**Hand-over note: site visit, metro tunnel contractor**

The contractor lays track in bored tunnels and wants a self-propelled track installation gantry for the sleepers. Today they are placed one at a time. Rails follow by another machine.

- **Volume:** four machines a year.
- **Load:** 14.3 t, thirty twin-block sleepers, not counting the lifting tool. They arrive at 300 mm centres and must be set down together at 650 mm.
- **Sleeper:** up to 2.4 m long and 295 mm wide. Its tie bar is 60 x 60 mm, at least 70 mm above the sole, with 450 mm free between the blocks.
- **Tunnel:** no temporary rails. The machine runs on concrete ledges 600 mm wide, at 3.7 m centres and in places up to 4.7 m. Walls are 4.6 m apart on the narrow stretch. The track bed lies up to 500 mm below the ledges.
- **Access:** a portal 3.4 m wide and 3.3 m high; loose parts may come off. Assembly bay 30 m long. Delivered pieces up to 13.5 m.
- **Mass:** at most 32 t with its tool, unladen.
- **Travel:** 9 km/h unladen on the level; a 9% ramp unladen; 4% with sleepers; curves of 60 m radius. Unladen, it must step over pipes and kerbs 350 mm high.
- **Guidance:** it must hold its line within 100 mm by itself.
- **Duty:** ten-hour shifts, wet and dusty, with no power supply in the tunnel. Any combustion engine must meet Stage IV.
- **People:** a sheltered driver, a standing place for one observer at each end, emergency stops at every working place, and protection against fire on board.
- **Price:** about €800,000 with the tool.

Our shop is a builder of special vehicles: it welds, machines, cuts, forms and paints. Foundries, forges, moulders, gear cutters, electronics houses and hydraulics suppliers are within reach.

---

## What the ledges have to carry

I allow 25.5 t for the machine and 2.7 t for the tool. With 14.3 t of sleepers that is 42.5 t, or 417 kN.

Four wheels would carry 104 kN each, and lifting one over a kerb would leave three. Eight wheels carry 52 kN each. They stand in pairs at four legs, so either the outer or the inner four can lift. The leg groups are 20 m apart, because the laid row is 29 x 650 = 18.85 m long.

Solid tyres, 355 wide and 700 across, can't puncture on site scrap. They leave 122 mm of ledge on each side.

## Power without a cable

At an assumed average of 44 kW, a battery would need 44 x 10 h = 440 kWh. At an assumed €400/kWh that is €176,000, over a fifth of the price. The price decides for a 110 kW Stage IV diesel with hydraulics. At full power it burns about 30 l/h, so the tank of roughly 400 litres lasts 13 hours.

Stepping takes the outer or the inner four wheels off the ground, so all eight are driven. At 4 kN m and 350 mm radius, each pulls 11.4 kN. The unladen machine on 9%, with 3% rolling resistance, needs 277 x 0.12 = 33 kN; four wheels give 46 kN. Each bought 35:1 hub has its own spring brake.

At 76 rpm the machine does 10 km/h. Eight motors at 14 cm³ then take 298 l/min, which the two 75 cm³ travel pumps deliver at about 2,000 rpm before leakage.

## Girders that deepen upward

The tool hangs at four points, 5.2 m either side of the middle. Each takes 17.0 t x 9.81 / 4 = 41.7 kN on average, so each girder sees 41.7 x 4.8 = 200 kN m. The packed row hangs 175 mm off the middle, which brings the two points at that end to 42.9 kN.

A hollow section of 500 x 200 x 12.5 is strong enough but sags about 85 mm. I want no more than span/500, or 40 mm. Welded boxes with 220 x 25 chords and 6.35 webs, 500 deep at the ends and 750 in the middle, sag about 35 mm. The extra depth goes upward, so the underside stays level at 1,700 above the ledges.

With the tool locked, the load puts 200 kN m / 2.87 million mm³ = 70 MPa into the shallow part. While it hangs on the ropes, their pull toward the winches runs 0.8 m above the girder's axis and raises this to about 85 MPa. The girders get 35 mm of camber. Between the end frames they come in three bolted lengths of 5.85 m: the middle one is deep throughout, and the outer two taper down over 2 m.

## Legs that pass the portal and reach the wide ledges

The wheel centres must move from inside the portal's width to 4.7 m. I give them 2.6 to 5.2 m, a stroke of 1,300 on each side. Left and right beams in one line would have only 940 mm each of the 1,880 mm cross beam, less than the stroke. So they lie side by side in two sockets.

Fully out and laden, a leg carries 104 kN at 1.75 m from its mouth pad: 182 kN m, or about 100 MPa in the 440 x 250 beam. Only 369 mm lies between mouth and tail pads, so they carry about 597 and 493 kN. That is a mean pressure of up to 22 MPa on greased acetal, and the reason for 38 mm flanges on the cross beam.

Greased, at an assumed friction of 0.15, they need 164 kN; the cylinder pulls 190 kN at 225 bar. Dry acetal, at 0.2 or more, would need 218 kN and stall it, so the pads must be kept greased. The legs spread while rolling, so that the tyres don't scrub sideways. Four long strips at the beam's tail take the twist when a leg stands on one wheel.

## Lifting a wheel without tilting its steering

A single swinging arm would tilt the steering axis with it. Two parallel links of 1,400, set 560 apart, keep it upright from 25° up to 41° down. From working height a wheel rises 397 mm, or the whole machine sinks by as much.

The lift cylinder needs at most 2.83 times the wheel load: 148 kN laden on eight wheels, or 196 kN unladen on four, against 307 kN at 250 bar. At that full force its column pin bends to about 360 MPa, so the 70 mm pins are hardened 42CrMo4. The links turn on theirs in greased bronze bushes.

A 60 m curve asks for about 12° of steering; the heads give 20°. But the two wheels of a leg stand 3.83 m apart along the machine, 10 m from its middle. On that curve the ledge shifts sideways by 10 x 3.83 / 60 = 0.64 m between them, and it has only 245 mm to spare. That is enough for curves of about 160 m. Each wheel housing turns under its head on a sealed slewing ring. The cylinder gives 6 kN m against an estimated 5, still to be tested. Ultrasonic sensors on the four outer heads measure the distance to the lining.

## Thirty sleepers, two spacings

Thirty roller carriages run on one spine, with a small cylinder in each of the 29 gaps. The ends of the 350 mm stroke set 300 and 650 mm without measuring. The middle carriage is fixed and the row opens both ways. Fifteen sleepers on a 4% slope, with 2% rolling resistance, need 70 x 0.06 = 4.2 kN; a cylinder pulls 6.5 kN.

Clamps at the sleepers' ends would need a wide frame. Two hooks, 360 apart, fit between the blocks and take the tie bar. It hangs plumb under their shaft, so the load doesn't turn them. They pass about 30 mm clear of the floor as they swing in, and stand 52 mm clear once the bar lies in them.

The packed row is the spine's worst case: 70 kN x 2.95 m = 207 kN m, or 154 MPa from the sleepers alone, in a 150 x 250 tube with 220 x 20 flats above and below. The ends beyond the joints have only the lower flat and see about 140 MPa with the row open. The spine is 19.1 m long, so it bolts together from three lengths, the longest 11.9 m.

Four winches lower it by 2 m. Each drum needs at most 42.9 x 0.112 = 4.8 kN m of its 5.6. Travelling on the ropes would let the load swing, so four twist locks hold the raised tool. They turn only when all four seat switches report.

## Made four at a time

Thirty-two wheel units a year don't repay patterns for castings. Heads, housings, links and beams are mainly laser- or plasma-cut S355 plate, bent where that saves a seam, and welded. Girder chords and hollow sections are sawn. Pivot lugs are bored in line after welding, and the slewing rings' seats are faced then, because welding pulls them out of true. Bushes, pins and sheaves are turned. Covers and tanks are folded S235 sheet.

Engine, pumps, winches, cylinders, hubs and slewing rings are bought.

## Hoses across moving joints

Two wheels need 18 hoses. With a valve block on each leg, only five hoses and one cable cross the slide, in a tray. The wheel motors' hoses drop through the slewing ring. Six sealed 24 V boards switch the valves over CAN.

## Building and servicing it

Splice the girders and end frames. Bolt in the spread cylinders, slide in the legs, then fit their mouth pads from outside. Links, heads, steering and wheels follow, then winches, power pack and cab. The tool and its twist locks come last.

The upper pads at the mouth and the lower ones at the tail carry the load, so the nipples in the cross beam stand over these. The tail pads are greased with the legs fully out. The other pads bear only when a leg hangs, and are greased on assembly. Hood panels unscrew, and the batteries lift out through a lid.

## Check against the brief

- **Payload 14.3 t:** static strength met by calculation: with the tool's weight the spine sees at most 154 x 17.0 / 14.3 = 183 MPa, against a yield of 345 MPa. Proof load to be tested. Weld fatigue isn't shown; it must be worked out before release, for a number of lifts that the buyer has yet to give. At a factor of five, the 16 mm ropes must be certified for 215 kN.
- **Sleepers, 300 to 650 mm:** met. Packed, they have 5 mm between them. At 2.4 m long they fit between the wheel housings, which leave about 2.7 m at full steering lock on the narrow ledges.
- **Ledges 3.7 to 4.7 m:** met, 2.6 to 5.2 m.
- **Walls 4.6 m:** met, 4.16 m, or 4.26 m at full steering lock.
- **Bed 500 mm down:** met; the hooks' seats reach 657 mm below the ledges.
- **Portal, 3.4 x 3.3 m:** met, 3.06 m wide and 2.94 m high over the antenna, legs in and lowered. The stairs must come off; with them it is 3.41 m.
- **Bay 30 m, pieces 13.5 m:** met, 27.25 m and 11.9 m.
- **Mass 32 t:** 28.2 t by estimate; to be weighed.
- **Speed, ramp, 4% slope:** met by calculation: 10 km/h against 9; on the ramp 46 kN from only four wheels against 33 kN; with sleepers 91 kN from all eight against 417 x (0.04 + 0.03) = 29 kN.
- **60 m curve:** missed on the ledges, where about 160 m is the limit with nothing left for steering error. The steering angle itself is enough for 60 m on an open floor. To follow tighter ledges, each leg must turn on an upright pivot by about 10 / 60 = 0.17 rad, or 10°, whose mass and play have to be worked out. Question to the buyer: does any ledge curve more tightly than 10 x 3.83 / (0.245 - 0.2) = 850 m, the limit with 100 mm of drift either way?
- **Step 350 mm:** met unladen, but only if the standing wheels first raise the machine. A wheel lifts 397 mm from working height, and the twist and play of a leg on one wheel take back an estimated 50 mm.
- **Holding the line within 100 mm:** to be tested. In the narrow stretch the lining is 220 mm from the sensors, and a tyre at the ledge's outer edge leaves 220 - 122 = 98 mm. Sensors that measure from 200 mm would go blind after 20 mm of drift, so these measure from 80 mm.
- **Ten-hour shift, Stage IV:** met, about 13 hours; engine bought to Stage IV.
- **Wet and dust:** to be tested. A chafed pressure hose can injure someone or feed a fire. Openings in sheet that have no grommet therefore get clip-on rubber edging, and hoses and cables that pass thick plate wear spiral guards. Hoses and cables are clamped on both sides of an opening, and cables enter their boxes through grips. Like all clamps, these aren't drawn; each one is checked before the first run.
- **People:** cab, a basket at each end, emergency stops and fire protection met; two bottles spray over the engine. There are fifteen stop buttons. The one on the steering head is out of the observer's reach, behind the railing and about 140 mm above the basket's floor, so each basket has a button of its own on the top rail. Safe access to the baskets is missed: they have no gate, so the observer climbs over a 1.1 m railing. A gate that lifts and falls shut by itself must take the railing's place above each ladder, as one that swings inward would sweep about half of the 480 x 500 mm floor, where the observer stands. Its pivots, its catch and its room under the lining when raised have to be worked out. On ledges 3.7 m apart the left stair covers a third of the rear gate from 0.1 m away, so it must be unbolted there; the right one still serves the cab. The model that follows has neither these gates nor legs that turn for tighter curves, and the gates, the weld fatigue, the costing and the buyer's answer on the curves hold up its release. The cab is only 1.34 m high inside, for sitting.
- **Price:** not costed. Diesel power and plate weldments serve it, but suppliers' prices and our shop hours must be added up against the €800,000 before release.

The spine is the softest member: 140 kN over 9 m bends it by nearly 60 mm when packed. How evenly the sleepers land needs a trial.

design.py (build123d, millimetres) builds the pieces and their assembly, and ends with product, the parts list, where each made piece names the folder of its shop programs. Its other words: bodies: what moves as one, the first standing still; joins: how the copies of a body hold; joints: a tree, each at 0 in the pose drawn; stops: copies that meet at the end of a range; loops: pins that close a linkage; couples: gears, screws, belts and cables; rolls: how it runs on the floor; cables: drawn only; order: each copy with the way it comes from, and how far; show: about six seconds of the product at work; along: threaded on before the wire is fixed; yearly: how many are made in a year; spec: the ratings, loads, sizes and flows of such a product; drives: what moves each axis; tools: tool points with their payload. Part 1 of 6:

FILE: design.py
"""Eight-wheeled diesel-hydraulic gantry that lays track in tunnels.

x runs across the tunnel, y along it from the engine end to the cab end, z up from the ledges.
"""

import math
from collections import defaultdict
from contextlib import contextmanager
from functools import partial

from build123d import *


# Stock plate
T2, T3, T5, T6, T8, T10, T13, T16, T19, T25, T32, T38 = 1.9, 3.04, 4.76, 6.35, 7.94, 9.53, 12.7, 15.88, 19.05, 25.4, 31.75, 38.1
BEND = {T2: 3, T3: 4, T5: 6, T6: 12, T8: 20, T10: 25}  # inside radius
CLEAR = {3: 3.2, 4: 4.5, 6: 6.6, 8: 9, 10: 11, 12: 13.5, 16: 17.5, 20: 22, 30: 33, 36: 39}  # ISO 273 holes
PITCH = {3: 0.5, 4: 0.7, 6: 1, 8: 1.25, 10: 1.5, 12: 1.75, 16: 2, 20: 2.5, 30: 2, 36: 2}
WELD_GAP = 0.1
PRESS = 0.1  # a bush is this tight in its seat, and its bore closes by as much
NUT_PLATE, CLINCH_HOLE = 40, 8.7
CABLE_WAY = {"Large": 90, "Small": 40}  # holes for grommets

# The whole machine
LENGTH = 27250
LEG_Y = 10000
TRACK = 3700
ROOF_Z = 3220
PAYLOAD = 14300

# Wheel, on a hub with eight M20 studs on 275 and a 221 pilot (ISO 4107)
TYRE_D, TYRE_W, TREAD_W, RIM_D, TREAD_LUGS = 700, 355, 290, 381, 22
AXLE_Z = TYRE_D / 2
WHEEL_OUT = 120  # from the steering axis
STUD_CIRCLE, HUB_PILOT, HUB_FACE, WHEEL_DISC = 275, 221, 182, 14
DRIVE_CIRCLE, DRIVE_SPIGOT, DRIVE_FLANGE, MOTOR_FACE, WHEEL_RATIO = 336, 200, 25, -35, 35
MOTOR_SCREWS = [(0, -82), (0, 82)]

# Steering
RING_Z, RING_H, RING_D, RING_RACE, RING_BORE, RING_STEP = 1000, 60, 380, 296, 200, 8
RING_OUTER_CIRCLE, RING_INNER_CIRCLE, RING_SEAT = 346, 246, 27
RING_PILOT, KEY_WAY = 2, 26  # depth of the ring's two faced seats; holes that pass a key to its outer screws
LEVER_TOP = RING_Z + RING_PILOT
LEVER, LEVER_ANGLE, STEER_LENGTH, STEER_PIN, STEER_EYE, STEER_RANGE = 290, 55, 590, 40, 40, 20
LEVER_WAY = Vector(math.sin(math.radians(LEVER_ANGLE)), math.cos(math.radians(LEVER_ANGLE)))
LEVER_PIN = LEVER_WAY * LEVER
ANCHOR_PIN = LEVER_PIN + Vector(-LEVER_WAY.Y, LEVER_WAY.X) * STEER_LENGTH
STEER_WAY = (LEVER_PIN - ANCHOR_PIN).normalized()
STEER_Z, STEER_PORT = LEVER_TOP + STEER_EYE / 2 + 0.1, ANCHOR_PIN + STEER_WAY * 335
STEER_GRIP = STEER_EYE + T32 + 0.3
CLIP_GROOVE, CLIP_SLOT, CLIP_T = 37.5, 1.85, 1.75  # DIN 471, 40 shaft
HOSE_HOLE = 180

# Wheel housing, heights from the axle, the mudguard's from the floor
HOUSING_TOP, HOUSING_FOOT, HOUSING_SHOULDER, HOUSING_WAIST = LEVER_TOP - T32 - AXLE_Z, -130, 500, 170
HOUSING_WIDE, HOUSING_SLIM, HOUSING_IN, HUB_X, CROWN_X, GUARD_BEND = 320, 230, -290, -75, -200, 25
RIB_Y, GUSSET = 150, (215, 145)
STAY, STAY_Y, STAY_LENGTH, MUDGUARD_Z, MUDGUARD_W, MUDGUARD_SCREW = (50, 15), 150, 325, 785, 320, 90

# Steering head
HEAD, HEAD_Z, HEAD_TOP = 200, RING_Z + RING_H - RING_PILOT, 1690  # HEAD is half its width
SHELL_Z = HEAD_Z + T19
SHELL_H = HEAD_TOP - SHELL_Z
HATCH_Z, HATCH_SCREWS = 1270, (170, 210)
HEAD_SEAM, BOX_SEAM = 85, 520  # a channel this deep meets the brake's ram
BOX_FRONT, BOX_FOOT, BOX_TOP, BOX_SCREW, BOX_SCREW_DOWN = 720, 900, 1112, 120, 26
ANCHOR_Y = 652
COVER_Z, COVER_H, COVER_FRONT, COVER_DEPTH, COVER_ROUND = 1160, 730, 340, 117, 330
COVER_POSTS, POST_THREAD = [(-120, 60), (120, 480)], (10, 24)
SONAR_AT, SONAR_H = (260, 300), 30
STOP_Y, STOP_SCREWS, STOP_GUARD_X, STOP_LEAD = -180, [(0, -45), (0, 45)], 110, 25
MOUNT_HOLES = [1220 + 100 * k for k in range(5)]  # two rows in each head's front take a basket

# Wheel arms
LINK, LINK_GAP, LINK_W, LINK_H, LINK_HOLLOW, LINK_END = 1400, 560, 180, 130, 100, 80
LINK_POSE, LINK_UP, LINK_DOWN = 8, 25, -41
FOOT_Y, FOOT_Z, EAR_Y, RAM_Z = 240, 1005, 290, 2140
RAM_LUG = (1180, 200)  # along and above the upper link
WHEEL_Y = FOOT_Y + LINK * math.cos(math.radians(LINK_POSE)) + EAR_Y
EAR_Z = FOOT_Z + LINK * math.sin(math.radians(LINK_POSE))
PIN, FORK, BOSS_D, BOSS_BORE = 70, 280, 120, 76
BUSH_D, BUSH_L, BUSH_COLLAR = 82, 65, 5
BOSS_L = FORK - 2 * BUSH_COLLAR - 1
PIN_HEAD, KEEPER_FLAT, KEEPER_SLOT, KEEPER_SCREWS = 24, 27, 10, [(50, -35), (50, 35)]
GUIDES, HOSE_X = (420, 820), 250

# Legs and their slides
COLUMN_X = TRACK / 2 - WHEEL_OUT
WIDTH = 2 * (COLUMN_X + HEAD + COVER_DEPTH + T3 + SONAR_H)
COLUMN, COLUMN_FOOT, COLUMN_TOP = (400, 300, 12.5), 860, 2255
SPREAD_IN, SPREAD_OUT = 550, 750
SOCKET, SOCKET_MOUTH, SOCKET_TAIL = (280, 480), 940, 908  # two lie side by side in each cross beam
LANE = (SOCKET[0] + T25) / 2
BEAM_L, BEAM_H, BEAM_W = 1860, 440, 250
BEAM_WINDOW, WINDOW_X, WINDOW_FRAME = (250, 90, 40), -330, (360, 270, 90)
YOKE_X, YOKE_HALF = -COLUMN[0] / 2 - T19, 345
# The slides are greased. Their shims, drawn 1.9 thick, are chosen from 0 to 3 on assembly to leave 1 of play a side
PAD, PAD_T, PAD_HOLES, PAD_STOP = (110, 276), 17, [(0, -70), (0, 70)], 20
PAD_X, PAD_KEEPER, PAD_SCREWS = 850, 30, [(0, y) for y in (-105, -35, 35, 105)]
MOUTH_SCREWS = PAD_SCREWS[1:3]
PAD_KEEPERS = [PAD_X + k * (PAD[0] + PAD_KEEPER + 0.4) / 2 for k in (-1, 1)]
TAIL_PAD_X = PAD_STOP + PAD[0] / 2 + 5 - BEAM_L
STRIP, STRIP_SCREWS, BACKING = (520, 40, 12), [(x, 0) for x in (-200, 0, 200)], 30
STRIP_X, STRIP_Z = STRIP[0] / 2 + 10 - BEAM_L, (BEAM_H - STRIP[1]) / 2 - 4
SINK_D, SINK_HEAD = 24, 17.92  # the heads of ISO 10642 M8 lie 3 under a sliding face
DIAPHRAGMS = [STRIP_X + k * 240 for k in (-1, 0, 1)]
SPREAD_ASIDE, SPREAD_SCREWS, SPREAD_THREAD = 38, (72, 72), 82
SPREAD_CLOSED = SOCKET_TAIL + COLUMN_X + YOKE_X - T25 - SPREAD_IN
VALVE_X, VALVE_Z, VALVE_SCREWS = -275, 2050, [(0, -175), (0, 175)]
TRAY_L, TRAY_W, TRAY_H, TRAY_Z = 920, 160, 105, 1730
NODE_Z, NODE, NODE_SCREWS, NODE_LID_SCREWS = 1040, (220, 150, 60), [(0, -90), (-102, 90), (102, 90)], (204, 134)
BOARD, BOARD_Z, SOCKET_ROW = (170, 110, 1.6), 12, 34
BOARD_SCREWS = [(-80, -50), (80, -50), (-80, 50), (0, 50), (80, 50)]

# Girders
GIRDER, GIRDER_X, GIRDER_Z = (200, 500, 12.5), 510, 1950
BELLY, BACK = GIRDER_Z - GIRDER[1] / 2, GIRDER_Z + GIRDER[1] / 2
FLANK = GIRDER_X + GIRDER[0] / 2
SECTION, CHORD, GIRDER_DEEP, HAUNCH = 5850, (220, 25), 750, 2000  # welded boxes, deepest in the middle section
# The girders are welded with 35 of camber, which their own weight and half the payload take out; drawn straight
CHORD_L = SECTION - 2 * T38
LEVEL_L = CHORD_L - HAUNCH
WEB_H, DEEP_WEB_H = GIRDER[1] - 2 * CHORD[1], GIRDER_DEEP - 2 * CHORD[1]
HAUNCH_ANGLE = math.degrees(math.atan((DEEP_WEB_H - WEB_H) / HAUNCH))
CROSS_HALF, CROSS_H = LANE + SOCKET[0] / 2, SOCKET[1] + 2 * T38
BULKHEAD_Y, CROSS_FOOT, CROSS_TOP = CROSS_HALF + T25, GIRDER_Z - CROSS_H / 2, GIRDER_Z + CROSS_H / 2
STUB_L = LEG_Y - BULKHEAD_Y - 1.5 * SECTION - T38
SPLICE_W, SPLICE_DROP, CHORD_BOLTS, TOP_BOLT = 400, 90, [(55, -42), (150, -10), (150, 75)], (150, 60)  # chord bolts' heights from the belly
TIE, TIE_Z, TIES = (150, 80, 6), 2080, (-2400, 0, 2400)
DUCT_L, DUCT_GAP, DUCT_WAY = 2900, 20, 220
SIDE_STOP_Z, WORK_LAMP_Z, WORK_FITTINGS = 1790, 1780, [("White lamp", 85), ("Camera", 195)]
EYE_X, EYE_UP = 870, 55
STAND_Y, STAND_VALVES, STAND_NODE, HOSE_WAY_X = -60, (-120, 225), (130, 130), 415

# Nose
NOSE_Y, NOSE_HALF, NOSE_TIE = 1600, 780, (70, 70, 4)
NOSE_DECK_Z = CROSS_TOP + T6
RISER_Y, HOSE_DROP_X, FUSE_WAY, FLASK_WAYS = 372, 730, 132, [(-200, -130), (70, -130)]
LAMP_Z, RED_X, WHITE_X, SHELF_Z, SHELF = 2100, 400, 250, 2000, 130
CAMERA_AT = (140, 2060)
LOCKER, LOCKER_SCREWS = (1530, 380, 214), [(x, 215) for x in (-700, 0, 700)]
LOCKER_Y = NOSE_Y - LOCKER[1] / 2
BATTERIES, BATTERY_SCREWS, FUSE_X, FUSE_SCREWS = (335, 600), [(-110, 0), (110, 0)], -100, [(-170, 0), (170, 0)]
BATTERY_POST, LID_X, LID_WAY, LID_SCREWS = 125, sum(BATTERIES) / 2, (465, 335), (505, 260)
FLASK_X, FLASK_SCREWS = -150, [(-150, 90), (150, 90)]
FUEL_TANK, FUEL_Y = (1560, 640, 420), 790
OIL_TANK, OIL_Y = (1100, 600, 480), 3850
FILLER_X, FILLER_D = 400, 80
SUCTION_AT, SUCTION_L, SIGHT_AT, DRAIN_Z = (45, 120), 110, (380, 400), 22
LEAK_PORTS, LEAK_Z, PORT_L = {"front left": -290, "front right": 290, "front": -325, "rear left": -113, "rear right": 113, "rear": -160, "pumps": 160}, 300, 30
FITTING_BORE, SPIGOT_WALL = {"Suction cock": 50, "Tank port": 14, "Sight glass": 30, "Drain cock": 14}, 2
FITTING_HOLE = {name: bore + 2 * SPIGOT_WALL + WELD_GAP for name, bore in FITTING_BORE.items()}
MANHOLE_X, MANHOLE, MANHOLE_RIM, BAFFLE_X, BAFFLE = -150, (360, 260), 40, -60, (480, 380)
DIP_X, DIP_D, DIP_SCREWS, FILTER_PORT = -80, 120, [(-85, 0), (85, 0)], (100, 50)  # the filter's and the fuel sender's flange

# Power pack, lengths from the near cross beam
BEARER, BEARERS = (50, 40), (420, 900, 1600, 2400, 3220)
PACK_Z = BACK + BEARER[1] + T5
PACK_SCREW, MOUNT_X, MOUNT_H = 670, 300, 50
HOOD_Y, HOOD_L, HOOD_HALF, HOOD_EAVE, HOOD_RIDGE = 330, 1490, 715, 3050, 415
HOOD_SCREWS = [(x, y) for x in (-747, 747) for y in (-600, 600)]
PANEL, PANEL_Z, PANEL_SCREWS = (1200, 660), 420, (1160, 620)
GABLE_SCREWS = [(370, 850), (640, 720), (370, 560)]
ENGINE_Y, CRANK_Z, FLYWHEEL, SAE3_PILOT, SAE3_CIRCLE = 1250, 2540, 470, 409.6, 428.6  # SAE 3 housing
COOLER_AT, COOLER_SCREWS = (0, 600), [(-385, 0), (385, 0)]
EXHAUST_AT, EXHAUST_SCREWS = (480, 2450), [(0, -430), (0, 430)]
CLEANER_AT, CLEANER_SCREWS = (-480, 2050), [(0, -270), (0, 270)]
UREA_AT, UREA_SCREWS = (-480, 2850), [(0, -200), (0, 200)]
AIR_WALL_Y, SPRAY_Z = 670, 3110
RETURN_Z = PACK_Z + OIL_TANK[2] + T13 + T8 + FILTER_PORT[1]
HOOD_EYE_X = 380
ALCOVE, ALCOVE_FRONT, ALCOVE_SHELF, BOTTLES, FIRE_BOX_X = (620, 540), 255, 2680, (-160, -10), 150

# Winches, tool carrier and locks
WINCH_BOX, WINCH_X, WINCH_Y, WINCH_Z = (735, 600, 295), 698, 100, 2675
WINCH_SCREWS, WINCH_BOX_SCREW, DRUM_UP, DRUM_D, ROPE_D = (400, 330), 280, 145, 224, 16
WINCH_WAY, HORN_Y, HANDLE, HANDLE_X = (300, -200), -200, (180, 35, 10), 220
ROPE_X, ROPE_Y, HOIST = 850, 5200, 2000
CARRIER, SHEAVE_D, SHEAVE_UP, SHEAVE_FORK = (150, 200, 8), 300, 200, 72
GROOVE_R, GROOVE_ANGLE, SHEAVE_RIM = 8.5, 45, 168  # ISO 16625 groove for 16 rope
SHEAVE_ROOT, SHEAVE_Z = SHEAVE_D / 2 - GROOVE_R, BACK + CARRIER[1] + SHEAVE_UP
GUARD_D, GUARD_GAP, GUARD_ANGLES = 20, 3, (90, 135, 180)
FALL_Z = SHEAVE_Z - 10
ROPE_SOCKET_H, ROPE_SOCKET_W, SOCKET_JAW, SOCKET_PIN = 200, 70, 33, 30  # open wedge socket for 16 rope, EN 13411-6
LOCK_X, LOCK_D, LOCK_SLOT, LOCK_HEAD = 720, 50, (124.5, 63.5), (104, 56, 60)  # ISO 1161 slot
LOCK_FLOOR, LOCK_GUIDE_TOP, LOCK_SHELF, LOCK_HALF, GUIDE_D = 1730, 1790, 1915, 110, 80
SEAT_SWITCH_AT, SEAT_SWITCH_L, SENSE_GAP = (-75, -55), 75, 3
FUNNEL_W, FUNNEL_FLARE, FUNNEL_THROAT, FUNNEL_TOP = 140, 105, 1880, 2000  # the guides that catch a rising tool
TURN_SCREWS, TURN_SLEEVE, TURN_STUB, TURN_PIN, CROSS_PIN = [(-48, 0), (48, 0)], 60, 32, 42, 10

# Sleeper spreader. It takes twin-block sleepers up to 295 wide by the tie bar: 60 x 60, 70 or more above the sole, 450 or more free between the blocks
SLEEPERS, SLEEPER_PITCH, PACKED_PITCH, TIE_BAR = 30, 650, 300, 60
SPACING_STROKE = SLEEPER_PITCH - PACKED_PITCH
SPINE, FLAT, SPINE_JOINT, SPINE_HALF = (150, 250, 5), (220, 20), 5950, 9565  # three bolted lengths
TRACK_TOP = BELLY + FLAT[1]
SPINE_TOP = TRACK_TOP + SPINE[1]
SPINE_BOLTS, TRACK_STOP = [(x, z) for x in (-112, 112) for z in (1830, 1885, 1940)], (95, 20)
TOOL_TOP, LIFTER_WEB_Y, LIFTER_LEG, LIFTER_ARCH, LIFTER_FOOT, LIFTER_END = 1690, 90, (215, 392), 1800, 1550, 900
SEATING = BELLY - TOOL_TOP  # wound up so far, the tool bears on the girders and frees its locks
ROLLER_D, ROLLER_W, ROLLER_STUD, ROLLER_Y = 70, 36, 35, 65
CARRIAGE_HALF, CARRIAGE_L, CARRIAGE_FLOOR = SPINE[0] / 2 + ROLLER_W + 2, 200, 1636
SPACER_X, SPACER_Y, SPACER_Z, SPACER_THREAD, SPACER_COLLAR = 32, 80, 1667, 35, (42, 32)
GRIP_DROP, GRIP_SCREWS, GRIP_SHAFT, GRIP_X, GRIP_SWING = 40, (140, 110), 30, 180, 90
HOOK_SEAT, HOOK_TOE, HOOK_LIP, HOOK_SHANK = 245, 18, 12, 26

# Baskets
BASKET, BASKET_X, BASKET_Y, BASKET_Z, TOE = (480, 500, 1110), 40, 1010, 1070, 115
RAIL, MID_RAIL, LOW_RAIL, ARM_X, MULLION_X = (40, 40, 2), 595, 300, 150, 100
POST_X, POST_Y = BASKET[0] / 2 - 28, BASKET[1] / 2 - RAIL[0] / 2
ARM_L = BASKET_Y - BASKET[1] / 2 - HEAD - T10
STILE, STILE_L, LADDER_W, RUNG, RUNGS = (30, 30, 2), 490, 300, (25, 20, 2), (200, 465)

# Cab end, lengths from the far cross beam
LAMP_DEPTH = 85
TAIL_Y = LENGTH - 2 * LEG_Y - (WHEEL_Y + BASKET_Y + BASKET[1] / 2 + T3) - LAMP_DEPTH - T5
DECK_BEAM, DECK_BEAM_X, DECK_BEAM_Y, JOIST = (150, 120, 8), 355, 560, (80, 50, 3)
DECK_Z = BELLY + DECK_BEAM[1] + JOIST[1] + T5
DECK_Y, DECK_HALF, LANDING_Y, LANDING_HALF = 1350, 780, 3250, 1190
CABINET, CABINET_AT, CABINET_SCREWS, CABINET_WAYS = (290, 540, 800), (555, 2420), [(0, -295), (0, 295)], [(0, -100), (0, 100)]  # behind the seat
CAB_Y, CAB_L = 2600, 1120
CAB = [(715, 0), (715, 1150), (300, ROOF_Z - DECK_Z), (-400, ROOF_Z - DECK_Z), (-740, 750), (-740, 0)]
DOOR = [(610, 40), (610, 1110), (270, 1275), (-200, 1275), (-200, 40)]
DOOR_WINDOW = [(360, 400), (360, 1080), (170, 1170), (-80, 1170), (-80, 400)]
SIDE_WINDOW = [(-290, 300), (-290, 1060), (-420, 1060), (-650, 640), (-650, 300)]
WINDSCREEN, SEAL_T, HINGES, LATCH_AT = (560, 960), 10, (300, 900), (-150, 680)
HINGE_L, HINGE_D, HINGE_PIN, HINGE_LIFT, HINGE_RING = 100, 16, 9, 36, 1.5
DOOR_OUT, HINGE_X = HINGE_D / 2, DOOR[0][0] + HINGE_D / 2
DOOR_SWING, HOLDER_AT, HOLDER_H, HOLDER_FOOT = 68, (740, 100), 30, 90
ROOF_HATCH_X, ROOF_HATCH, ROOF_SCREWS, ANTENNA_AT, ANTENNA_H = 10, (440, 600, 45), (490, 500), (-190, 450), 120
SEAT_X, SEAT_SCREWS, DESK_X, DESK_SCREWS, DESK_WAY = 60, [(0, -290), (0, 290)], -580, [(0, -340), (0, 340)], -90
HANDRAIL, RAIL_H, RAIL_MID, RAIL_POST_X, RAIL_BEND = (33.7, 3.2), 1120, 600, 745, 100
COPE, COPE_BACK = 34, 11
LONG_SPAN = 2 * RAIL_POST_X
RAIL_X, RAIL_Y = LANDING_HALF - 25, TAIL_Y - 25
END_HOOP = [(-RAIL_X, 0), (-RAIL_X, 880), (-860, RAIL_H), (860, RAIL_H), (RAIL_X, 880), (RAIL_X, 0)]
SIDE_HOOP = [(RAIL_POST_X, 0), (RAIL_POST_X, RAIL_H + 90), (RAIL_X, 880), (RAIL_X, 0)]
STAIR_RAIL = [(30, -60), (30, 850), (475, -150), (475, -720)]
TREAD, TREADS = (60, 30, 3), [(215, -200), (340, -415), (470, -640), (475, -865), (475, -1085)]
STAIR_SCREWS = [(75, -35), (135, -45), (150, -115)]
GUARD_ROPES = (410, 800)
TAIL_LAMP_Z, TAIL_WAY = 200, 130

X, Y, Z = Vector(1, 0, 0), Vector(0, 1, 0), Vector(0, 0, 1)
BOTH = (-1, 1)
UP = (Align.CENTER, Align.CENTER, Align.MIN)
DOWN = (Align.CENTER, Align.CENTER, Align.MAX)
S355, S235, CRMO, BRONZE, ACETAL = "structural steel S355", "mild steel S235", "alloy steel 42CrMo4", "phosphor bronze", "acetal (POM)"
WHITE, GREY, DARK, BLACK, YELLOW = "#e4e4de paint", "#8b8d90 paint", "dark grey paint", "black paint", "#b08a1c paint"

PIECES, MAKERS, SYMMETRY = {}, {}, {}


def made(name, material=S355, finish=WHITE, even="y"):
    """Lists a piece that the shop makes. even: the axis across its plane of symmetry."""

    def listed(maker):
        PIECES[name] = {"folder": name.lower().replace(" ", "_"), "material": material, "finish": finish}
        MAKERS[name], SYMMETRY[name] = maker, even
        return maker

    return listed


def bought(name, sold_as, finish, kg, material="steel", even="y", threads=()):
    """Lists a piece that is bought."""

    def listed(maker):
        PIECES[name] = {"bought": sold_as, "finish": finish, "material": material, "grams": round(kg * 1000, 2), "threads": list(threads)}
        MAKERS[name], SYMMETRY[name] = maker, even
        return maker

    return listed


def thread(male, d, start, end, pitch=None):
    return {"male": male, "d": d, "pitch": pitch or PITCH[d], "from": list(start), "to": list(end)}


# ---------------------------------------------------------------- Sketches and features


def ring_of(diameter, count, start=0.0):
    turns = [math.radians(start + 360 * k / count) for k in range(count)]
    return [(diameter / 2 * math.cos(a), diameter / 2 * math.sin(a)) for a in turns]


def corners(across, along):
    return [(i * across / 2, k * along / 2) for i in BOTH for k in BOTH]


def shifted(points, by):
    return [(x + by[0], y + by[1]) for x, y in points]


def mirrored(half):
    """A whole outline from its right half."""
    return [*half, *[(-p[0], *p[1:]) for p in reversed(half)]]


def outline(points, radius=0):
    """A polygon; a third number rounds that corner."""
    with BuildSketch() as sketch:
        Polygon(*[p[:2] for p in points], align=None)
        for x, y, *own in points:
            if r := own[0] if own else radius:
                fillet(sketch.vertices().sort_by_distance((x, y, 0))[0], r)
    return sketch.sketch


def beside(points, gap, closed=False):
    """The line that runs gap to the left of these points."""
    spots = [Vector(p) for p in points]
    lefts = [Z.cross(b - a).normalized() for a, b in zip(spots, spots[1:] + spots[:closed])]
    pairs = zip(lefts[-1:] + lefts, lefts) if closed else zip(lefts[:1] + lefts, lefts + lefts[-1:])
    return [tuple(p + (a + b) * (gap / (1 + a.dot(b))))[:2] for p, (a, b) in zip(spots, pairs)]


def folded(points, t, radius=None):
    """The section of bent plate that lies to the left of these points."""
    line = [p[:2] for p in points]
    near, far = list(line), beside(line, t)
    for k in range(1, len(line) - 1):
        a, b, c = map(Vector, line[k - 1 : k + 2])
        r = points[k][2] if len(points[k]) > 2 else radius or BEND[t]
        left = (b - a).cross(c - b).Z > 0
        near[k], far[k] = (*near[k], r + t * left), (*far[k], r + t * (not left))
    return outline(near + far[::-1])


def holes(diameter, points=((0, 0),)):
    with Locations(*points):
        Circle(diameter / 2, mode=Mode.SUBTRACT)


def windows(width, height, radius, points=((0, 0),), mode=Mode.SUBTRACT):
    with Locations(*points):
        RectangleRounded(width, height, radius, mode=mode)


def pin_seat(at=(0, 0), way=1):
    """A pivot pin's bore, and the tapped holes of its keeper above or below."""
    holes(PIN, [at])
    holes(10, [(at[0] + aside, at[1] + way * off) for off, aside in KEEPER_SCREWS])


def block(size, at=(0, 0, 0), radius=0, mode=Mode.ADD):
    """A block that stands on the given point."""
    with BuildPart() as lump:
        Box(*size, align=UP)
        if radius:
            fillet(lump.edges().filter_by(Axis.Z), radius)
    add(lump.part.moved(Location(at)), mode=mode)


def rod(diameter, start, end, mode=Mode.ADD):
    way = Vector(end) - Vector(start)
    with Locations(Plane(start, z_dir=way)):
        Cylinder(diameter / 2, way.length, align=UP, mode=mode)


def foot_plate(size, screws, d=10):
    with BuildSketch() as foot:
        RectangleRounded(*size, 8)
        holes(CLEAR[d], screws)
    extrude(foot.sketch, d)


def turned(profile):
    """Revolves (radius, height) points about z."""
    revolve(Plane.XZ * outline(profile), Axis.Z)


def box_section(width, height, wall):
    """A cold-formed hollow section, across y."""
    with BuildSketch(Plane.XZ) as section:
        RectangleRounded(width, height, 2 * wall)
        RectangleRounded(width - 2 * wall, height - 2 * wall, wall, mode=Mode.SUBTRACT)
    return section.sketch


def box_tube(section, length):
    with BuildPart() as tube:
        extrude(box_section(*section), length / 2, both=True)
    return tube.part


def flat_bar(section, length):
    with BuildPart() as bar:
        Box(section[0], length, section[1])
    return bar.part


def round_tube(section, length):
    with BuildPart() as tube:
        with BuildSketch():
            Circle(section[0] / 2)
            holes(section[0] - 2 * section[1])
        extrude(amount=length)
    return tube.part


def bent_tube(section, points, radius):
    with BuildPart() as tube:
        with BuildLine(Plane.XZ) as path:
            FilletPolyline(*points, radius=radius)
        start, then = (Vector(x, 0, z) for x, z in points[:2])
        with BuildSketch(Plane(start, z_dir=then - start)):
            Circle(section[0] / 2)
            if section[1]:
                holes(section[0] - 2 * section[1])
        sweep(path=path.wire())
    return tube.part


def plain_plate(width, height, t, plane=Plane.XY, vent=0):
    with BuildPart() as plate:
        with BuildSketch(plane):
            Rectangle(width, height)
            if vent:
                holes(vent)
        extrude(amount=t / 2, both=True)
    return plate.part


# ---------------------------------------------------------------- Screws and nuts

HEXAGON = {6: (10, 4, 5.2), 8: (13, 5.3, 6.8), 10: (16, 6.4, 8.4), 12: (18, 7.5, 10.8), 16: (24, 10, 14.8), 20: (30, 12.5, 18), 30: (46, 18.7, 26), 36: (55, 0, 31)}  # flats, head, nut
SOCKET_HEAD = {3: (5.5, 2.5), 4: (7, 3), 10: (16, 8), 12: (18, 10), 16: (24, 14)}  # head, key


def hexagon_screw(d, length):
    with BuildPart() as screw:
        with BuildSketch():
            RegularPolygon(HEXAGON[d][0] / 2, 6, major_radius=False)
        extrude(amount=HEXAGON[d][1])
        Cylinder(d / 2, length, align=DOWN)
    return screw.part


def cap_screw(d, length):
    with BuildPart() as screw:
        Cylinder(SOCKET_HEAD[d][0] / 2, d, align=UP)
        Cylinder(d / 2, length, align=DOWN)
        with BuildSketch(Plane.XY.offset(d)):
            RegularPolygon(SOCKET_HEAD[d][1] / 2, 6, major_radius=False)
        extrude(amount=-0.55 * d, mode=Mode.SUBTRACT)
    return screw.part


def sunk_screw(d, length):
    with BuildPart() as screw:
        turned([(0, 0), (SINK_HEAD / 2, 0), (d / 2, (d - SINK_HEAD) / 2), (d / 2, -length), (0, -length)])
        with BuildSketch():
            RegularPolygon(2.5, 6, major_radius=False)
        extrude(amount=-3, mode=Mode.SUBTRACT)
    return screw.part


def hexagon_nut(d):
    with BuildPart() as nut:
        with BuildSketch():
            RegularPolygon(HEXAGON[d][0] / 2, 6, major_radius=False)
            holes(d)
        extrude(amount=HEXAGON[d][2])
    return nut.part


def nylon_nut(d):
    with BuildPart() as nut:
        add(hexagon_nut(d))
        turned([(d / 2, HEXAGON[d][2]), (0.47 * HEXAGON[d][0], HEXAGON[d][2]), (0.4 * HEXAGON[d][0], 1.2 * d), (d / 2, 1.2 * d)])
    return nut.part


def standard(kind, norm, maker, *sizes):
    for size in sizes:
        label = "M" + "x".join(map(str, size))
        name = f"{kind} {label}"
        PIECES[name], MAKERS[name], SYMMETRY[name] = {"bought": f"{norm} {label}"}, partial(maker, *size), "y"


standard("Screw", "ISO4017", hexagon_screw, (6, 12), (6, 16), (8, 16), (8, 20), (8, 50), (10, 20), (10, 25), (10, 30), (12, 25), (12, 30), (12, 50), (16, 35), (20, 60), (20, 100))
standard("Cap screw", "ISO4762", cap_screw, (3, 8), (4, 12), (10, 35), (12, 30), (16, 50), (16, 80))
standard("Sunk screw", "ISO10642", sunk_screw, (8, 30), (8, 35))
standard("Nut", "ISO4032", hexagon_nut, (12,), (20,))
standard("Nylon nut", "ISO7040", nylon_nut, (12,), (20,))
STUD = [thread(True, 12, (0, 0, 0), (0, 0, -22))]  # the hollow stud of a lamp or sensor, which takes its lead


def stud():
    Cylinder(6, 22, align=DOWN)


def nut_plate(d):
    with BuildPart() as plate:
        with BuildSketch():
            RectangleRounded(NUT_PLATE, NUT_PLATE, 5)
            holes(d)
        extrude(amount=T13)
    return plate.part


@made("Nut plate M8", S235)
def make_nut_plate_m8():
    return nut_plate(8)


@made("Nut plate M10", S235)
def make_nut_plate_m10():
    return nut_plate(10)


def clinch_nut(d):
    with BuildPart() as nut:
        turned([(d / 2, -0.9), (CLINCH_HOLE / 2, -0.9), (CLINCH_HOLE / 2, 0), (5.5, 0), (5.5, 4), (d / 2, 4)])
    return nut.part


standard("Clinch nut", "CLINCH", clinch_nut, (6,))


def grommet(hole):
    """The plate's top face lies on z = 0."""
    bore, seat, rim = hole / 2 - 6, hole / 2, hole / 2 + 4
    with BuildPart() as ring:
        turned([(bore, 3, 2), (rim, 3, 2), (rim, 0), (seat, 0), (seat, -T6), (rim, -T6), (rim, -T6 - 3, 2), (bore, -T6 - 3, 2)])
    return ring.part


for size, hole in CABLE_WAY.items():
    bought(f"{size} grommet", f"rubber cable grommet, hole {hole}, for plate of 4.5 to 6.5", "black rubber", hole / 2400, "rubber")(partial(grommet, hole))
    PIECES[f"{size} grommet"]["flexible"] = True


# ---------------------------------------------------------------- Wheel and wheel drive (axis z, outward)

WHEEL = "solid wheel 355/45-15 on a steel rim, 8 holes on 275"
REDUCER = "planetary wheel reducer 35:1, 6 kN m, with taper roller bearings, face seal and spring-applied wet disc brake"
MOTOR = "two-speed hydraulic axial piston motor 28/14 cm3, 350 bar, with pulse sensor"
STUDS, DRIVE_SCREWS = ring_of(STUD_CIRCLE, 8), ring_of(DRIVE_CIRCLE, 8, 22.5)


@bought("Tyre", WHEEL, "black rubber", 88, "rubber NR")
def make_tyre():
    r, tread, side = TYRE_D / 2, TREAD_W / 2, TYRE_W / 2
    with BuildPart() as tyre:
        half = [(RIM_D / 2, side - 15), (RIM_D / 2 + 25, side), (RIM_D / 2 + 45, side), (r - 60, tread + 14), (r - 12, tread + 6), (r, tread - 8)]
        turned(half + [(p, -z) for p, z in reversed(half)])
        for way, start in ((1, 0), (-1, 180 / TREAD_LUGS)):  # staggered shoulder lugs
            with BuildSketch(Plane.XY.offset(way * 25)):
                with PolarLocations(r, TREAD_LUGS, start):
                    Rectangle(60, 30)
            extrude(amount=way * side, mode=Mode.SUBTRACT)
    return tyre.part


@bought("Rim", WHEEL, DARK, 32)
def make_rim():
    r, face = RIM_D / 2, HUB_X + HUB_FACE - WHEEL_OUT
    with BuildPart() as rim:
        turned([(r, -140), (r, 160), (r - 9, 160), (r - 9, face + WHEEL_DISC), (HUB_PILOT / 2, face + WHEEL_DISC), (HUB_PILOT / 2, face), (r - 9, face), (r - 9, -140)])
        with Locations(*STUDS):
            Hole(CLEAR[20] / 2)
    return rim.part


@bought("Reducer spindle", REDUCER, BLACK, 34, threads=[thread(False, 12, (x, y, MOTOR_FACE), (x, y, MOTOR_FACE + 22)) for x, y in MOTOR_SCREWS])
def make_reducer_spindle():
    spigot = DRIVE_SPIGOT / 2 - 0.05
    with BuildPart() as spindle:
        turned([(20.05, MOTOR_FACE), (spigot - 1, MOTOR_FACE), (spigot, MOTOR_FACE + 1), (spigot, 0), (182, 0), (182, DRIVE_FLANGE), (75, DRIVE_FLANGE), (75, 180), (90, 180), (90, 200), (20.05, 200)])
        with Locations(*DRIVE_SCREWS):
            Hole(CLEAR[16] / 2)
        for x, y in MOTOR_SCREWS:
            rod(12, (x, y, MOTOR_FACE), (x, y, MOTOR_FACE + 22), Mode.SUBTRACT)
    return spindle.part


@bought("Reducer hub", REDUCER, BLACK, 42, threads=[thread(True, 20, (x, y, HUB_FACE), (x, y, HUB_FACE + 40)) for x, y in STUDS])
def make_reducer_hub():
    pilot, seal = HUB_PILOT / 2 - 0.1, DRIVE_FLANGE + 0.2
    with BuildPart() as hub:
        outside = [(125, seal), (125, HUB_FACE - 22), (154, HUB_FACE - 22), (154, HUB_FACE), (pilot, HUB_FACE), (pilot, 330), (pilot - 10, 340), (0, 340)]
        turned(outside + [(0, 320), (92, 320), (92, 179.8), (75.05, 179.8), (75.05, seal)])
        for x, y in STUDS:
            rod(20, (x, y, HUB_FACE), (x, y, HUB_FACE + 40))
    return hub.part


@bought("Reducer sun shaft", REDUCER, "steel", 3)
def make_reducer_sun_shaft():
    with BuildPart() as shaft:
        turned([(0, MOTOR_FACE + 2), (20, MOTOR_FACE + 2), (20, 200.2), (28, 200.2), (28, 319.8), (0, 319.8)])
        block((18.1, 18.1, 40), (0, 0, MOTOR_FACE), mode=Mode.SUBTRACT)  # the spline
    return shaft.part


@bought("Wheel motor case", MOTOR, BLACK, 13, "cast iron")
def make_wheel_motor_case():
    with BuildPart() as case:
        turned([(15.05, 0), (96, 0), (96, -14), (66, -14), (66, -160), (0, -160), (0, -125.2), (52, -125.2), (52, -24.8), (15.05, -24.8)])
        block((24, 100, 90), (66, 0, -160), 6)  # port block
        with Locations(*MOTOR_SCREWS):
            Hole(CLEAR[12] / 2)
    return case.part


@bought("Wheel motor rotor", MOTOR, "steel", 4)
def make_wheel_motor_rotor():
    with BuildPart() as rotor:
        turned([(0, 0), (15, 0), (15, -25), (48, -25), (48, -33), (15, -33), (15, -60), (46, -60), (46, -125), (0, -125)])
        for x, y in ring_of(66, 9):  # pistons
            rod(15, (x, y, -60), (x, y, -33))
        block((18, 18, 36))
    return rotor.part


# ---------------------------------------------------------------- Wheel housing (origin on the axle)

HOUSING_EDGE = [(HOUSING_SLIM, HOUSING_FOOT), (HOUSING_SLIM, HOUSING_WAIST), (HOUSING_WIDE, HOUSING_SHOULDER), (HOUSING_WIDE, HOUSING_TOP)]
INNER_SCREWS, OUTER_SCREWS = ring_of(RING_INNER_CIRCLE, 8, 22.5), ring_of(RING_OUTER_CIRCLE, 8)


@made("Hub plate", even="x")
def make_hub_plate():
    top = HOUSING_TOP - T25
    with BuildPart() as plate:
        with BuildSketch(Plane.YZ):
            add(outline(mirrored([(120, -200, 60), *HOUSING_EDGE[:3], (HOUSING_WIDE, top), (140, top), (140, top - 150, 40)])))
            holes(DRIVE_SPIGOT)
            holes(16, DRIVE_SCREWS)
            holes(CLEAR[8], mirrored([(200, -100), (200, 300)]))  # tooling holes
        extrude(amount=T25 / 2, both=True)
    return plate.part


@made("Housing rib")
def make_housing_rib():
    """Makes a deep beam of hub plate and guard, from the wheel drive up to the crown."""
    root, back, top = HUB_X - T25, HOUSING_IN + T6, HOUSING_TOP - T25
    with BuildPart() as rib:
        with BuildSketch(Plane.XZ):
            add(outline([(root, -110), (root, top), (back + 15, top), (back, top - 15), (back, HOUSING_SHOULDER - 50), (root - 50, -110)]))
            holes(30, [(root, z) for y, z in DRIVE_SCREWS if y > RIB_Y])  # clear of the drive's screws
        extrude(amount=T13 / 2, both=True)
    return rib.part


@made("Crown gusset")
def make_crown_gusset():
    with BuildPart() as gusset:
        with BuildSketch(Plane.XZ):
            add(outline([(0, 0), (0, -GUSSET[1]), (40, -GUSSET[1]), (GUSSET[0], -20), (GUSSET[0], 0)]))
        extrude(amount=T16 / 2, both=True)
    return gusset.part


@made("Housing guard")
def make_housing_guard():
    with BuildPart() as guard:
        section = [(CROWN_X, HOUSING_TOP), (HOUSING_IN, HOUSING_TOP), (HOUSING_IN, HOUSING_FOOT), (HUB_X - T25, HOUSING_FOOT)]
        extrude(Plane.XZ * folded(section, T6, GUARD_BEND), HOUSING_WIDE, both=True)
        with BuildSketch(Plane.YZ):
            add(outline(mirrored(HOUSING_EDGE)))
            windows(230, 270, 20, [(0, 310)])
            holes(65, [(0, 40)])
        extrude(amount=2 * HOUSING_IN, mode=Mode.INTERSECT)
    return guard.part


@made("Housing side right", S235)
def make_housing_side_right():
    waist, shoulder = (Vector(0, *p) for p in HOUSING_EDGE[1:3])
    with BuildPart() as side:
        extrude(Plane.YZ * folded(shifted(HOUSING_EDGE[::-1], (WELD_GAP, 0)), T6), -HOUSING_IN, dir=-X)
        ends = [(HUB_X, HOUSING_FOOT), (HUB_X, HOUSING_TOP), (HOUSING_IN, HOUSING_TOP, GUARD_BEND + T6), (HOUSING_IN, HOUSING_FOOT, GUARD_BEND + T6)]
        extrude(Plane.XZ * outline(ends), 400, both=True, mode=Mode.INTERSECT)
        with BuildSketch(Plane(waist + (shoulder - waist) * 0.38, x_dir=X, z_dir=X.cross(shoulder - waist))):
            windows(70, 100, 18, [(-190, 0)], Mode.ADD)
        extrude(amount=20, both=True, mode=Mode.SUBTRACT)
    return side.part


@made("Housing side left", S235)
def make_housing_side_left():
    return mirror(make_housing_side_right(), Plane.XZ)


@made("Crown plate", even="z")
def make_crown_plate():
    with BuildPart() as crown:
        with BuildSketch():
            add(outline([(CROWN_X, -HOUSING_WIDE), (HUB_X + 15, -HOUSING_WIDE), (-CROWN_X, -110, 120), (-CROWN_X, 110, 120), (HUB_X + 15, HOUSING_WIDE), (CROWN_X, HOUSING_WIDE)]))
            holes(HOSE_HOLE)
            holes(CLEAR[16], INNER_SCREWS)
            holes(KEY_WAY, OUTER_SCREWS)
        extrude(amount=T25 / 2, both=True)
    return crown.part


@made("Steering lever right")
def make_steering_lever_right():
    ears = [Vector(175, 0).rotate(Axis.Z, angle) for angle in (157.5, -67.5)]
    with BuildPart() as lever:
        with BuildSketch():
            Circle(158)
            SlotCenterPoint(LEVER_PIN / 2, LEVER_PIN, 110)
            for ear in ears:
                SlotCenterPoint(ear / 2, ear, 40)
            holes(HOSE_HOLE)
            holes(CLEAR[16], INNER_SCREWS)
            holes(KEY_WAY, OUTER_SCREWS[1:2])
            holes(STEER_PIN, [LEVER_PIN])
            holes(CLEAR[8], [LEVER_WAY * 215, *ears])  # tooling holes
        extrude(amount=-T32)
        rod(RING_RACE, (0, 0, 0), (0, 0, -RING_PILOT), Mode.SUBTRACT)
    return lever.part


@made("Steering lever left")
def make_steering_lever_left():
    return mirror(make_steering_lever_right(), Plane.XZ)


@made("Mudguard stay", S235)
def make_mudguard_stay():
    with BuildPart() as stay:
        with Locations((HUB_X + STAY_LENGTH / 2 - WHEEL_OUT, 0)):
            Box(STAY_LENGTH, *STAY)
        with Locations((-MUDGUARD_SCREW, 0), (MUDGUARD_SCREW, 0)):
            Hole(4)
    return stay.part


@made("Mudguard", S235, GREY, "x")
def make_mudguard():
    with BuildPart() as guard:
        extrude(Plane.YZ * folded([(-60, 0), (90, 0), (250, -185), (250, -415)], T3), MUDGUARD_W / 2, both=True)
        with Locations((-MUDGUARD_SCREW, 0), (MUDGUARD_SCREW, 0)):
            Hole(CLEAR[8] / 2)
    return guard.part


SLEWING_RING = "sealed four-point slewing ring bearing 200 x 380 x 60"


@bought("Slewing ring outer", SLEWING_RING, BLACK, 16)
def make_slewing_ring_outer():
    r, pilot = RING_RACE / 2, RING_D / 2 - 0.05
    with BuildPart() as ring:
        turned([(r, RING_STEP), (pilot, RING_STEP), (pilot, RING_H - 0.5), (pilot - 0.5, RING_H), (r, RING_H), (r, 38.05), (r + 6, 38.05), (r + 6, 21.95), (r, 21.95)])
        for x, y in OUTER_SCREWS:
            rod(26, (x, y, 0), (x, y, RING_SEAT), Mode.SUBTRACT)
        with Locations(*OUTER_SCREWS):
            Hole(CLEAR[16] / 2)
    return ring.part


@bought("Slewing ring inner", SLEWING_RING, BLACK, 15, threads=[thread(False, 16, (x, y, 0), (x, y, 30)) for x, y in INNER_SCREWS])
def make_slewing_ring_inner():
    r, top = RING_RACE / 2 - 0.05, RING_H - RING_STEP
    with BuildPart() as ring:
        turned([(RING_BORE / 2, 0), (r - 0.5, 0), (r, 0.5), (r, 22), (r + 6, 22), (r + 6, 38), (r, 38), (r, top), (RING_BORE / 2, top)])
        for x, y in INNER_SCREWS:
            rod(16, (x, y, 0), (x, y, 30), Mode.SUBTRACT)
    return ring.part


# ---------------------------------------------------------------- Steering head (origin on the steering axis)


@made("Head base", even="x")
def make_head_base():
    with BuildPart() as base:
        with BuildSketch():
            add(outline(mirrored([(HEAD, -HEAD), (HEAD, HEAD, BEND[T8] + T8)])))
            holes(HOSE_HOLE)
            holes(16, OUTER_SCREWS)
            holes(CLEAR[8], corners(330, 330))  # drains
        extrude(amount=T19)
        rod(RING_D, (0, 0, 0), (0, 0, RING_PILOT), Mode.SUBTRACT)
    return base.part


@made("Head shell right")
def make_head_shell_right():
    hatch = (0, HATCH_Z - SHELL_Z)
    with BuildPart() as shell:
        extrude(folded([(HEAD, HEAD_SEAM), (HEAD, HEAD), (-HEAD, HEAD), (-HEAD, T16 - HEAD)], T8), SHELL_H)
        with BuildSketch(Plane.XZ):
            windows(110, 180, 25, [(0, 220)], Mode.ADD)
            with Locations(*mirrored([(ARM_X, z - SHELL_Z) for z in MOUNT_HOLES])):
                Circle(5)
        extrude(amount=-HEAD, mode=Mode.SUBTRACT)
        with BuildSketch(Plane.YZ):
            windows(140, 180, 25, [hatch], Mode.ADD)
            with Locations(*shifted(corners(*HATCH_SCREWS), hatch)):
                Circle(3)
        extrude(amount=-HEAD, mode=Mode.SUBTRACT)
    return shell.part


@made("Head shell left")
def make_head_shell_left():
    return mirror(make_head_shell_right(), Plane.XZ)


@made("Head side", even="x")
def make_head_side():
    with BuildPart() as side:
        with BuildSketch(Plane.YZ):
            add(outline([(T16 - HEAD, 0), (HEAD_SEAM, 0), (HEAD_SEAM, SHELL_H), (T16 - HEAD, SHELL_H)]))
            windows(4 * HEAD_SEAM, 330, 30, [(HEAD_SEAM, 415)])  # hose way
        extrude(amount=T8 / 2, both=True)
    return side.part


@made("Head back")
def make_head_back():
    return plain_plate(2 * HEAD, SHELL_H, T16, Plane.XZ)


@made("Head top", even="z")
def make_head_top():
    with BuildPart() as top:
        with BuildSketch():
            add(outline(mirrored([(HEAD, -HEAD), (HEAD, HEAD + 12, 20)])))
        extrude(amount=T10 / 2, both=True)
    return top.part


@made("Head ear", even="x")
def make_head_ear():
    back, top = EAR_Y - HEAD, HEAD_TOP + T10 - EAR_Z
    with BuildPart() as ear:
        with BuildSketch(Plane.YZ):
            upper = [(60, LINK_GAP + 95, 60), (-85, LINK_GAP + 95, 80), (-85, LINK_GAP - 100, 60), (10, LINK_GAP - 200, 60)]
            add(outline([(back, -100), (back, top), (back + 150, top), *upper, (10, 200, 60), (-85, 100, 60), (-85, -100, 80)]))
            pin_seat()
            pin_seat((0, LINK_GAP), -1)
        extrude(amount=T19 / 2, both=True)
    return ear.part


def pad_eye(hole, foot, t):
    with BuildPart() as eye:
        with BuildSketch(Plane.YZ):
            add(outline(mirrored([(foot, 0), (40, 100, 40)])))
            holes(hole, [(0, EYE_UP)])
        extrude(amount=t / 2, both=True)
    return eye.part


@made("Lifting eye", even="x")
def make_lifting_eye():
    return pad_eye(40, 65, T19)


@made("Head hatch", S235, even="x")
def make_head_hatch():
    with BuildPart() as hatch:
        with BuildSketch(Plane.YZ):
            RectangleRounded(HATCH_SCREWS[0] + 36, HATCH_SCREWS[1] + 36, 24)
            SlotOverall(110, 40, mode=Mode.SUBTRACT)
            holes(CLEAR[6], corners(*HATCH_SCREWS))
        extrude(amount=T3 / 2, both=True)
    return hatch.part


@made("Steering box", S235, even="x")
def make_steering_box():
    high = BOX_TOP - BOX_FOOT
    with BuildPart() as box:
        extrude(folded(mirrored([(HEAD + T8, BOX_SEAM), (HEAD + T8, BOX_FRONT)]), T8, 12), high)
        block((4 * HEAD, 60, 5), (0, BOX_FRONT, high - 5), mode=Mode.SUBTRACT)  # room for the lid's bend
        for side in BOTH:
            rod(8, (side * BOX_SCREW, BOX_FRONT - T8, high - BOX_SCREW_DOWN), (side * BOX_SCREW, BOX_FRONT, high - BOX_SCREW_DOWN), Mode.SUBTRACT)
        with BuildSketch(Plane.XZ):
            with Locations((0, high - 70)), GridLocations(35, 0, 5, 1):  # vents
                Circle(5)
        extrude(amount=-BOX_FRONT, mode=Mode.SUBTRACT)
    return box.part


@made("Steering box cheek", S235, even="x")
def make_steering_box_cheek():
    with BuildPart() as cheek:
        with BuildSketch(Plane.YZ):
            add(outline([(40, HEAD_Z), (300, HEAD_Z, 40), (BOX_SEAM, BOX_FOOT), (BOX_SEAM, BOX_TOP), (40, BOX_TOP)]))
        extrude(amount=T8 / 2, both=True)
    return cheek.part


@made("Steering box lid", S235, even="x")
def make_steering_box_lid():
    with BuildPart() as lid:
        extrude(Plane.YZ * folded([(HEAD + 2 - BOX_FRONT, 0), (0, 0), (0, -50)], T3), HEAD + T8, both=True)
        for side in BOTH:
            rod(CLEAR[8], (side * BOX_SCREW, 0, -BOX_SCREW_DOWN), (side * BOX_SCREW, T3, -BOX_SCREW_DOWN), Mode.SUBTRACT)
        with Locations(*shifted(STOP_SCREWS, (0, STOP_Y))):
            Hole(CLINCH_HOLE / 2)
        block((260, 90, T3), (0, STEER_PORT.Y - BOX_FRONT, 0), 30, Mode.SUBTRACT)  # hose way
    return lid.part


@made("Stop guard", S235, even="x")
def make_stop_guard():
    with BuildPart() as guard:
        with BuildSketch(Plane.YZ):
            add(outline([(-110, 0), (90, 0), (30, 95, 25), (-110, 95, 15)]))
            holes(20, [(0, STOP_LEAD)])
        extrude(amount=T6 / 2, both=True)
    return guard.part


@made("Steering anchor", even="z")
def make_steering_anchor():
    with BuildPart() as anchor:
        with BuildSketch():
            Rectangle(2 * HEAD, 94)
            holes(STEER_PIN, [(ANCHOR_PIN.X, ANCHOR_PIN.Y - ANCHOR_Y)])
        extrude(amount=T32 / 2, both=True)
    return anchor.part

@made("Steering pin", CRMO, "zinc steel")
def make_steering_pin():
    r, seat, groove = STEER_PIN / 2 - 0.03, STEER_PIN / 2 + 0.04, STEER_GRIP + CLIP_SLOT  # 0.08 tight in its plate
    with BuildPart() as pin:
        shank = [(seat, 0), (seat, T32 - 2), (r, T32 - 1), (r, STEER_GRIP), (CLIP_GROOVE / 2, STEER_GRIP), (CLIP_GROOVE / 2, groove), (r, groove), (r, groove + 5), (r - 1, groove + 6), (0, groove + 6)]
        turned([(0, -6), (24, -6), (25, -5), (25, 0), *shank])
    return pin.part


@bought("Circlip", "shaft circlip DIN 471 40 x 1.75, groove 37.5 x 1.85", "blackened spring steel", 0.00601, "spring steel", "x")
def make_circlip():
    inner, width, lug, lug_width, gap, eye = CLIP_GROOVE / 2, 4.4, 6, 5, 5.6, 2.5
    across = (gap + lug_width) / 2
    with BuildPart() as clip:
        with BuildSketch() as flat:
            with Locations((0, 0.2 * width)):
                Circle(inner + 0.8 * width)
            with Locations(*mirrored([(across, -0.6 * inner)])):
                Rectangle(lug_width, inner + lug, align=(Align.CENTER, Align.MAX))
            Circle(inner + lug, mode=Mode.INTERSECT)
            holes(CLIP_GROOVE)
            Rectangle(gap, inner + 2 * lug, align=(Align.CENTER, Align.MAX), mode=Mode.SUBTRACT)
            fillet(flat.vertices(), 0.15 * width)
            holes(eye, mirrored([(across, -math.sqrt((inner + lug - eye) ** 2 - across**2))]))  # for the pliers
        extrude(amount=CLIP_T)
    return clip.part


COVER_EDGE = [(-HEAD, 0), (COVER_FRONT, 0, 30), (COVER_FRONT, COVER_H, COVER_ROUND), (-HEAD, COVER_H)]


@made("Hose cover face", S235, even="x")
def make_hose_cover_face():
    with BuildPart() as face:
        with BuildSketch(Plane.YZ):
            add(outline([(y, z, *[r + T3 for r in rest]) for y, z, *rest in COVER_EDGE]))
            holes(CLEAR[10], COVER_POSTS)
            holes(CLEAR[12], [SONAR_AT])
        extrude(amount=T3 / 2, both=True)
    return face.part


@made("Hose cover band", S235, even="x")
def make_hose_cover_band():
    with BuildPart() as band:
        extrude(Plane.YZ * folded(COVER_EDGE, T3), COVER_DEPTH / 2 - 1, both=True)
    return band.part


@made("Cover post", S235)
def make_cover_post():
    with BuildPart() as post:
        Cylinder(15, COVER_DEPTH, align=DOWN)
        Hole(POST_THREAD[0] / 2, POST_THREAD[1])
    return post.part


@bought("Ultrasonic sensor", "ultrasonic distance sensor 24 V 1 W, 0.08 to 2 m, 4-20 mA, IP67", "black plastic", 0.1, "PBT", threads=STUD)
def make_ultrasonic_sensor():
    with BuildPart() as sensor:
        turned([(0, 0), (25, 0), (25, SONAR_H, 4), (0, SONAR_H)])
        stud()
    return sensor.part


STOP = "emergency stop station 68 x 68 with feet, 40 mm head, 2 NC, 24 V 3 A"


@bought("Stop station", STOP, "yellow plastic", 0.13, "ABS")
def make_stop_station():
    with BuildPart() as station:
        foot_plate((68, 108), STOP_SCREWS, 6)
        block((68, 68, 53), radius=8)
    return station.part


@bought("Stop button", STOP, "red plastic", 0.03, "PA6")
def make_stop_button():
    with BuildPart() as button:
        turned([(0, 53), (14, 53), (14, 73), (20, 73), (20, 92, 8), (0, 92)])
    return button.part


# ---------------------------------------------------------------- Links and pivots (a link lies along y)


@made("Link side", even="x")
def make_link_side():
    with BuildPart() as side:
        with BuildSketch(Plane.YZ):
            Rectangle(LINK, LINK_H)
            with GridLocations(LINK, 0, 2, 1):
                Circle(LINK_END)
                Circle(BOSS_D / 2 + WELD_GAP, mode=Mode.SUBTRACT)
        extrude(amount=T10 / 2, both=True)
    return side.part


@made("Link flange", even="z")
def make_link_flange():
    return plain_plate(LINK_W - 2 * T10, LINK - math.sqrt(BOSS_D**2 - LINK_HOLLOW**2), T8)


@made("Link boss")
def make_link_boss():
    r, end, seat = BOSS_D / 2, BOSS_L / 2, BUSH_D / 2
    with BuildPart() as boss:
        half = [(r, end - 2), (r - 2, end), (seat + 1, end), (seat, end - 1), (seat, end - BUSH_L - 2), (BOSS_BORE / 2, end - BUSH_L - 2)]
        turned(half + [(p, -z) for p, z in reversed(half)])
        rod(10, (0, 0, 0), (r, 0, 0), Mode.SUBTRACT)  # M10 x 1 for the grease nipple
    return boss.part


@made("Pivot bush", BRONZE, "bronze")
def make_pivot_bush():
    bore, seat = (PIN + PRESS) / 2, (BUSH_D + PRESS) / 2
    with BuildPart() as bush:
        turned([(bore + 1, -BUSH_COLLAR), (52, -BUSH_COLLAR), (52, 0), (seat, 0), (seat, BUSH_L - 2), (seat - 0.7, BUSH_L), (bore + 1, BUSH_L), (bore, BUSH_L - 1), (bore, 1 - BUSH_COLLAR)])
    return bush.part


@bought("Grease nipple", "grease nipple M10x1, DIN 71412 A, straight", "zinc steel", 0.0061, "zinc steel", threads=[thread(True, 10, (0, 0, -5.5), (0, 0, 0), 1)])
def make_grease_nipple():
    with BuildPart() as nipple:
        head = [(3, 3), (2.45, 4.4), (2.45, 5.8), (3.25, 6.8), (3.25, 7.9), (1.6, 10.5), (1, 10.5), (1, 10), (0, 10)]
        turned([(0, -5.5), (4.4, -5.5), (5, -4.9), (5, 0), *head])
        with BuildSketch():
            RegularPolygon(5.5, 6, major_radius=False, rotation=30)
        extrude(amount=3)
        with Locations((0, 0, 9.6)):
            Sphere(0.9)
        rod(2.5, (0, 0, -5.5), (0, 0, 3), Mode.SUBTRACT)
    return nipple.part


def pivot_pin(span):
    """A pin through lugs that measure span overall; the keeper's slot begins at z = 0."""
    r, tip, top = PIN / 2 - 0.025, -span - 5, PIN_HEAD
    with BuildPart() as pin:
        turned([(0, tip), (r - 1.5, tip), (r, tip + 4), (r, top - 1.5), (r - 1.5, top), (0, top)])
        with BuildSketch(Plane.XZ):
            windows(20, KEEPER_SLOT, 0.76, [(KEEPER_FLAT + 10, KEEPER_SLOT / 2)], Mode.ADD)
        extrude(amount=PIN, both=True, mode=Mode.SUBTRACT)
    return pin.part


@made("Pivot pin", CRMO, "chrome")
def make_pivot_pin():
    return pivot_pin(FORK + 2 * T19)


@made("Rod pin", CRMO, "chrome")
def make_rod_pin():
    return pivot_pin(LINK_W + 2 * T19)


@made("Keeper", S235, "zinc steel")
def make_keeper():
    with BuildPart() as keeper:
        with BuildSketch():
            with Locations((KEEPER_FLAT + 20.8, 0)):
                RectangleRounded(40, 102, 8)
            holes(CLEAR[10], KEEPER_SCREWS)
        extrude(amount=T10)
    return keeper.part


@made("Ram lug", even="x")
def make_ram_lug():
    foot = -RAM_LUG[1] - 30
    with BuildPart() as lug:
        with BuildSketch(Plane.YZ):
            add(outline([(-330, foot, 15), (120, foot, 15), (120, foot + 90), (80, 85, 70), (-60, 85, 70), (-330, foot + 90)]))
            pin_seat(way=-1)
        extrude(amount=T19 / 2, both=True)
    return lug.part


@made("Hose guide", S235, BLACK)
def make_hose_guide():
    with BuildPart() as guide:
        with BuildSketch(Plane.XZ):
            add(outline([(LINK_W / 2, 45), (LINK_W / 2, -45), (HOSE_X - 50, -90, 20), (HOSE_X - 50, -440, 20), (HOSE_X + 50, -440, 20), (HOSE_X + 50, 0, 30)]))
            windows(56, 320, 20, [(HOSE_X, -255)])
        extrude(amount=T6 / 2, both=True)
    return guide.part


# ---------------------------------------------------------------- Cylinders (along z from the rear pin, ports toward x on the lift cylinder, toward y on the steering cylinder)


def barrel_tube(bore, tube, rod_d, back, floor, gland, nose):
    turned([(0, back), (tube / 2 - 4, back), (tube / 2, back + 4), (tube / 2, nose - 4), (tube / 2 - 4, nose), (rod_d / 2 + 0.05, nose), (rod_d / 2 + 0.05, gland), (bore / 2, gland), (bore / 2, floor), (0, floor)])
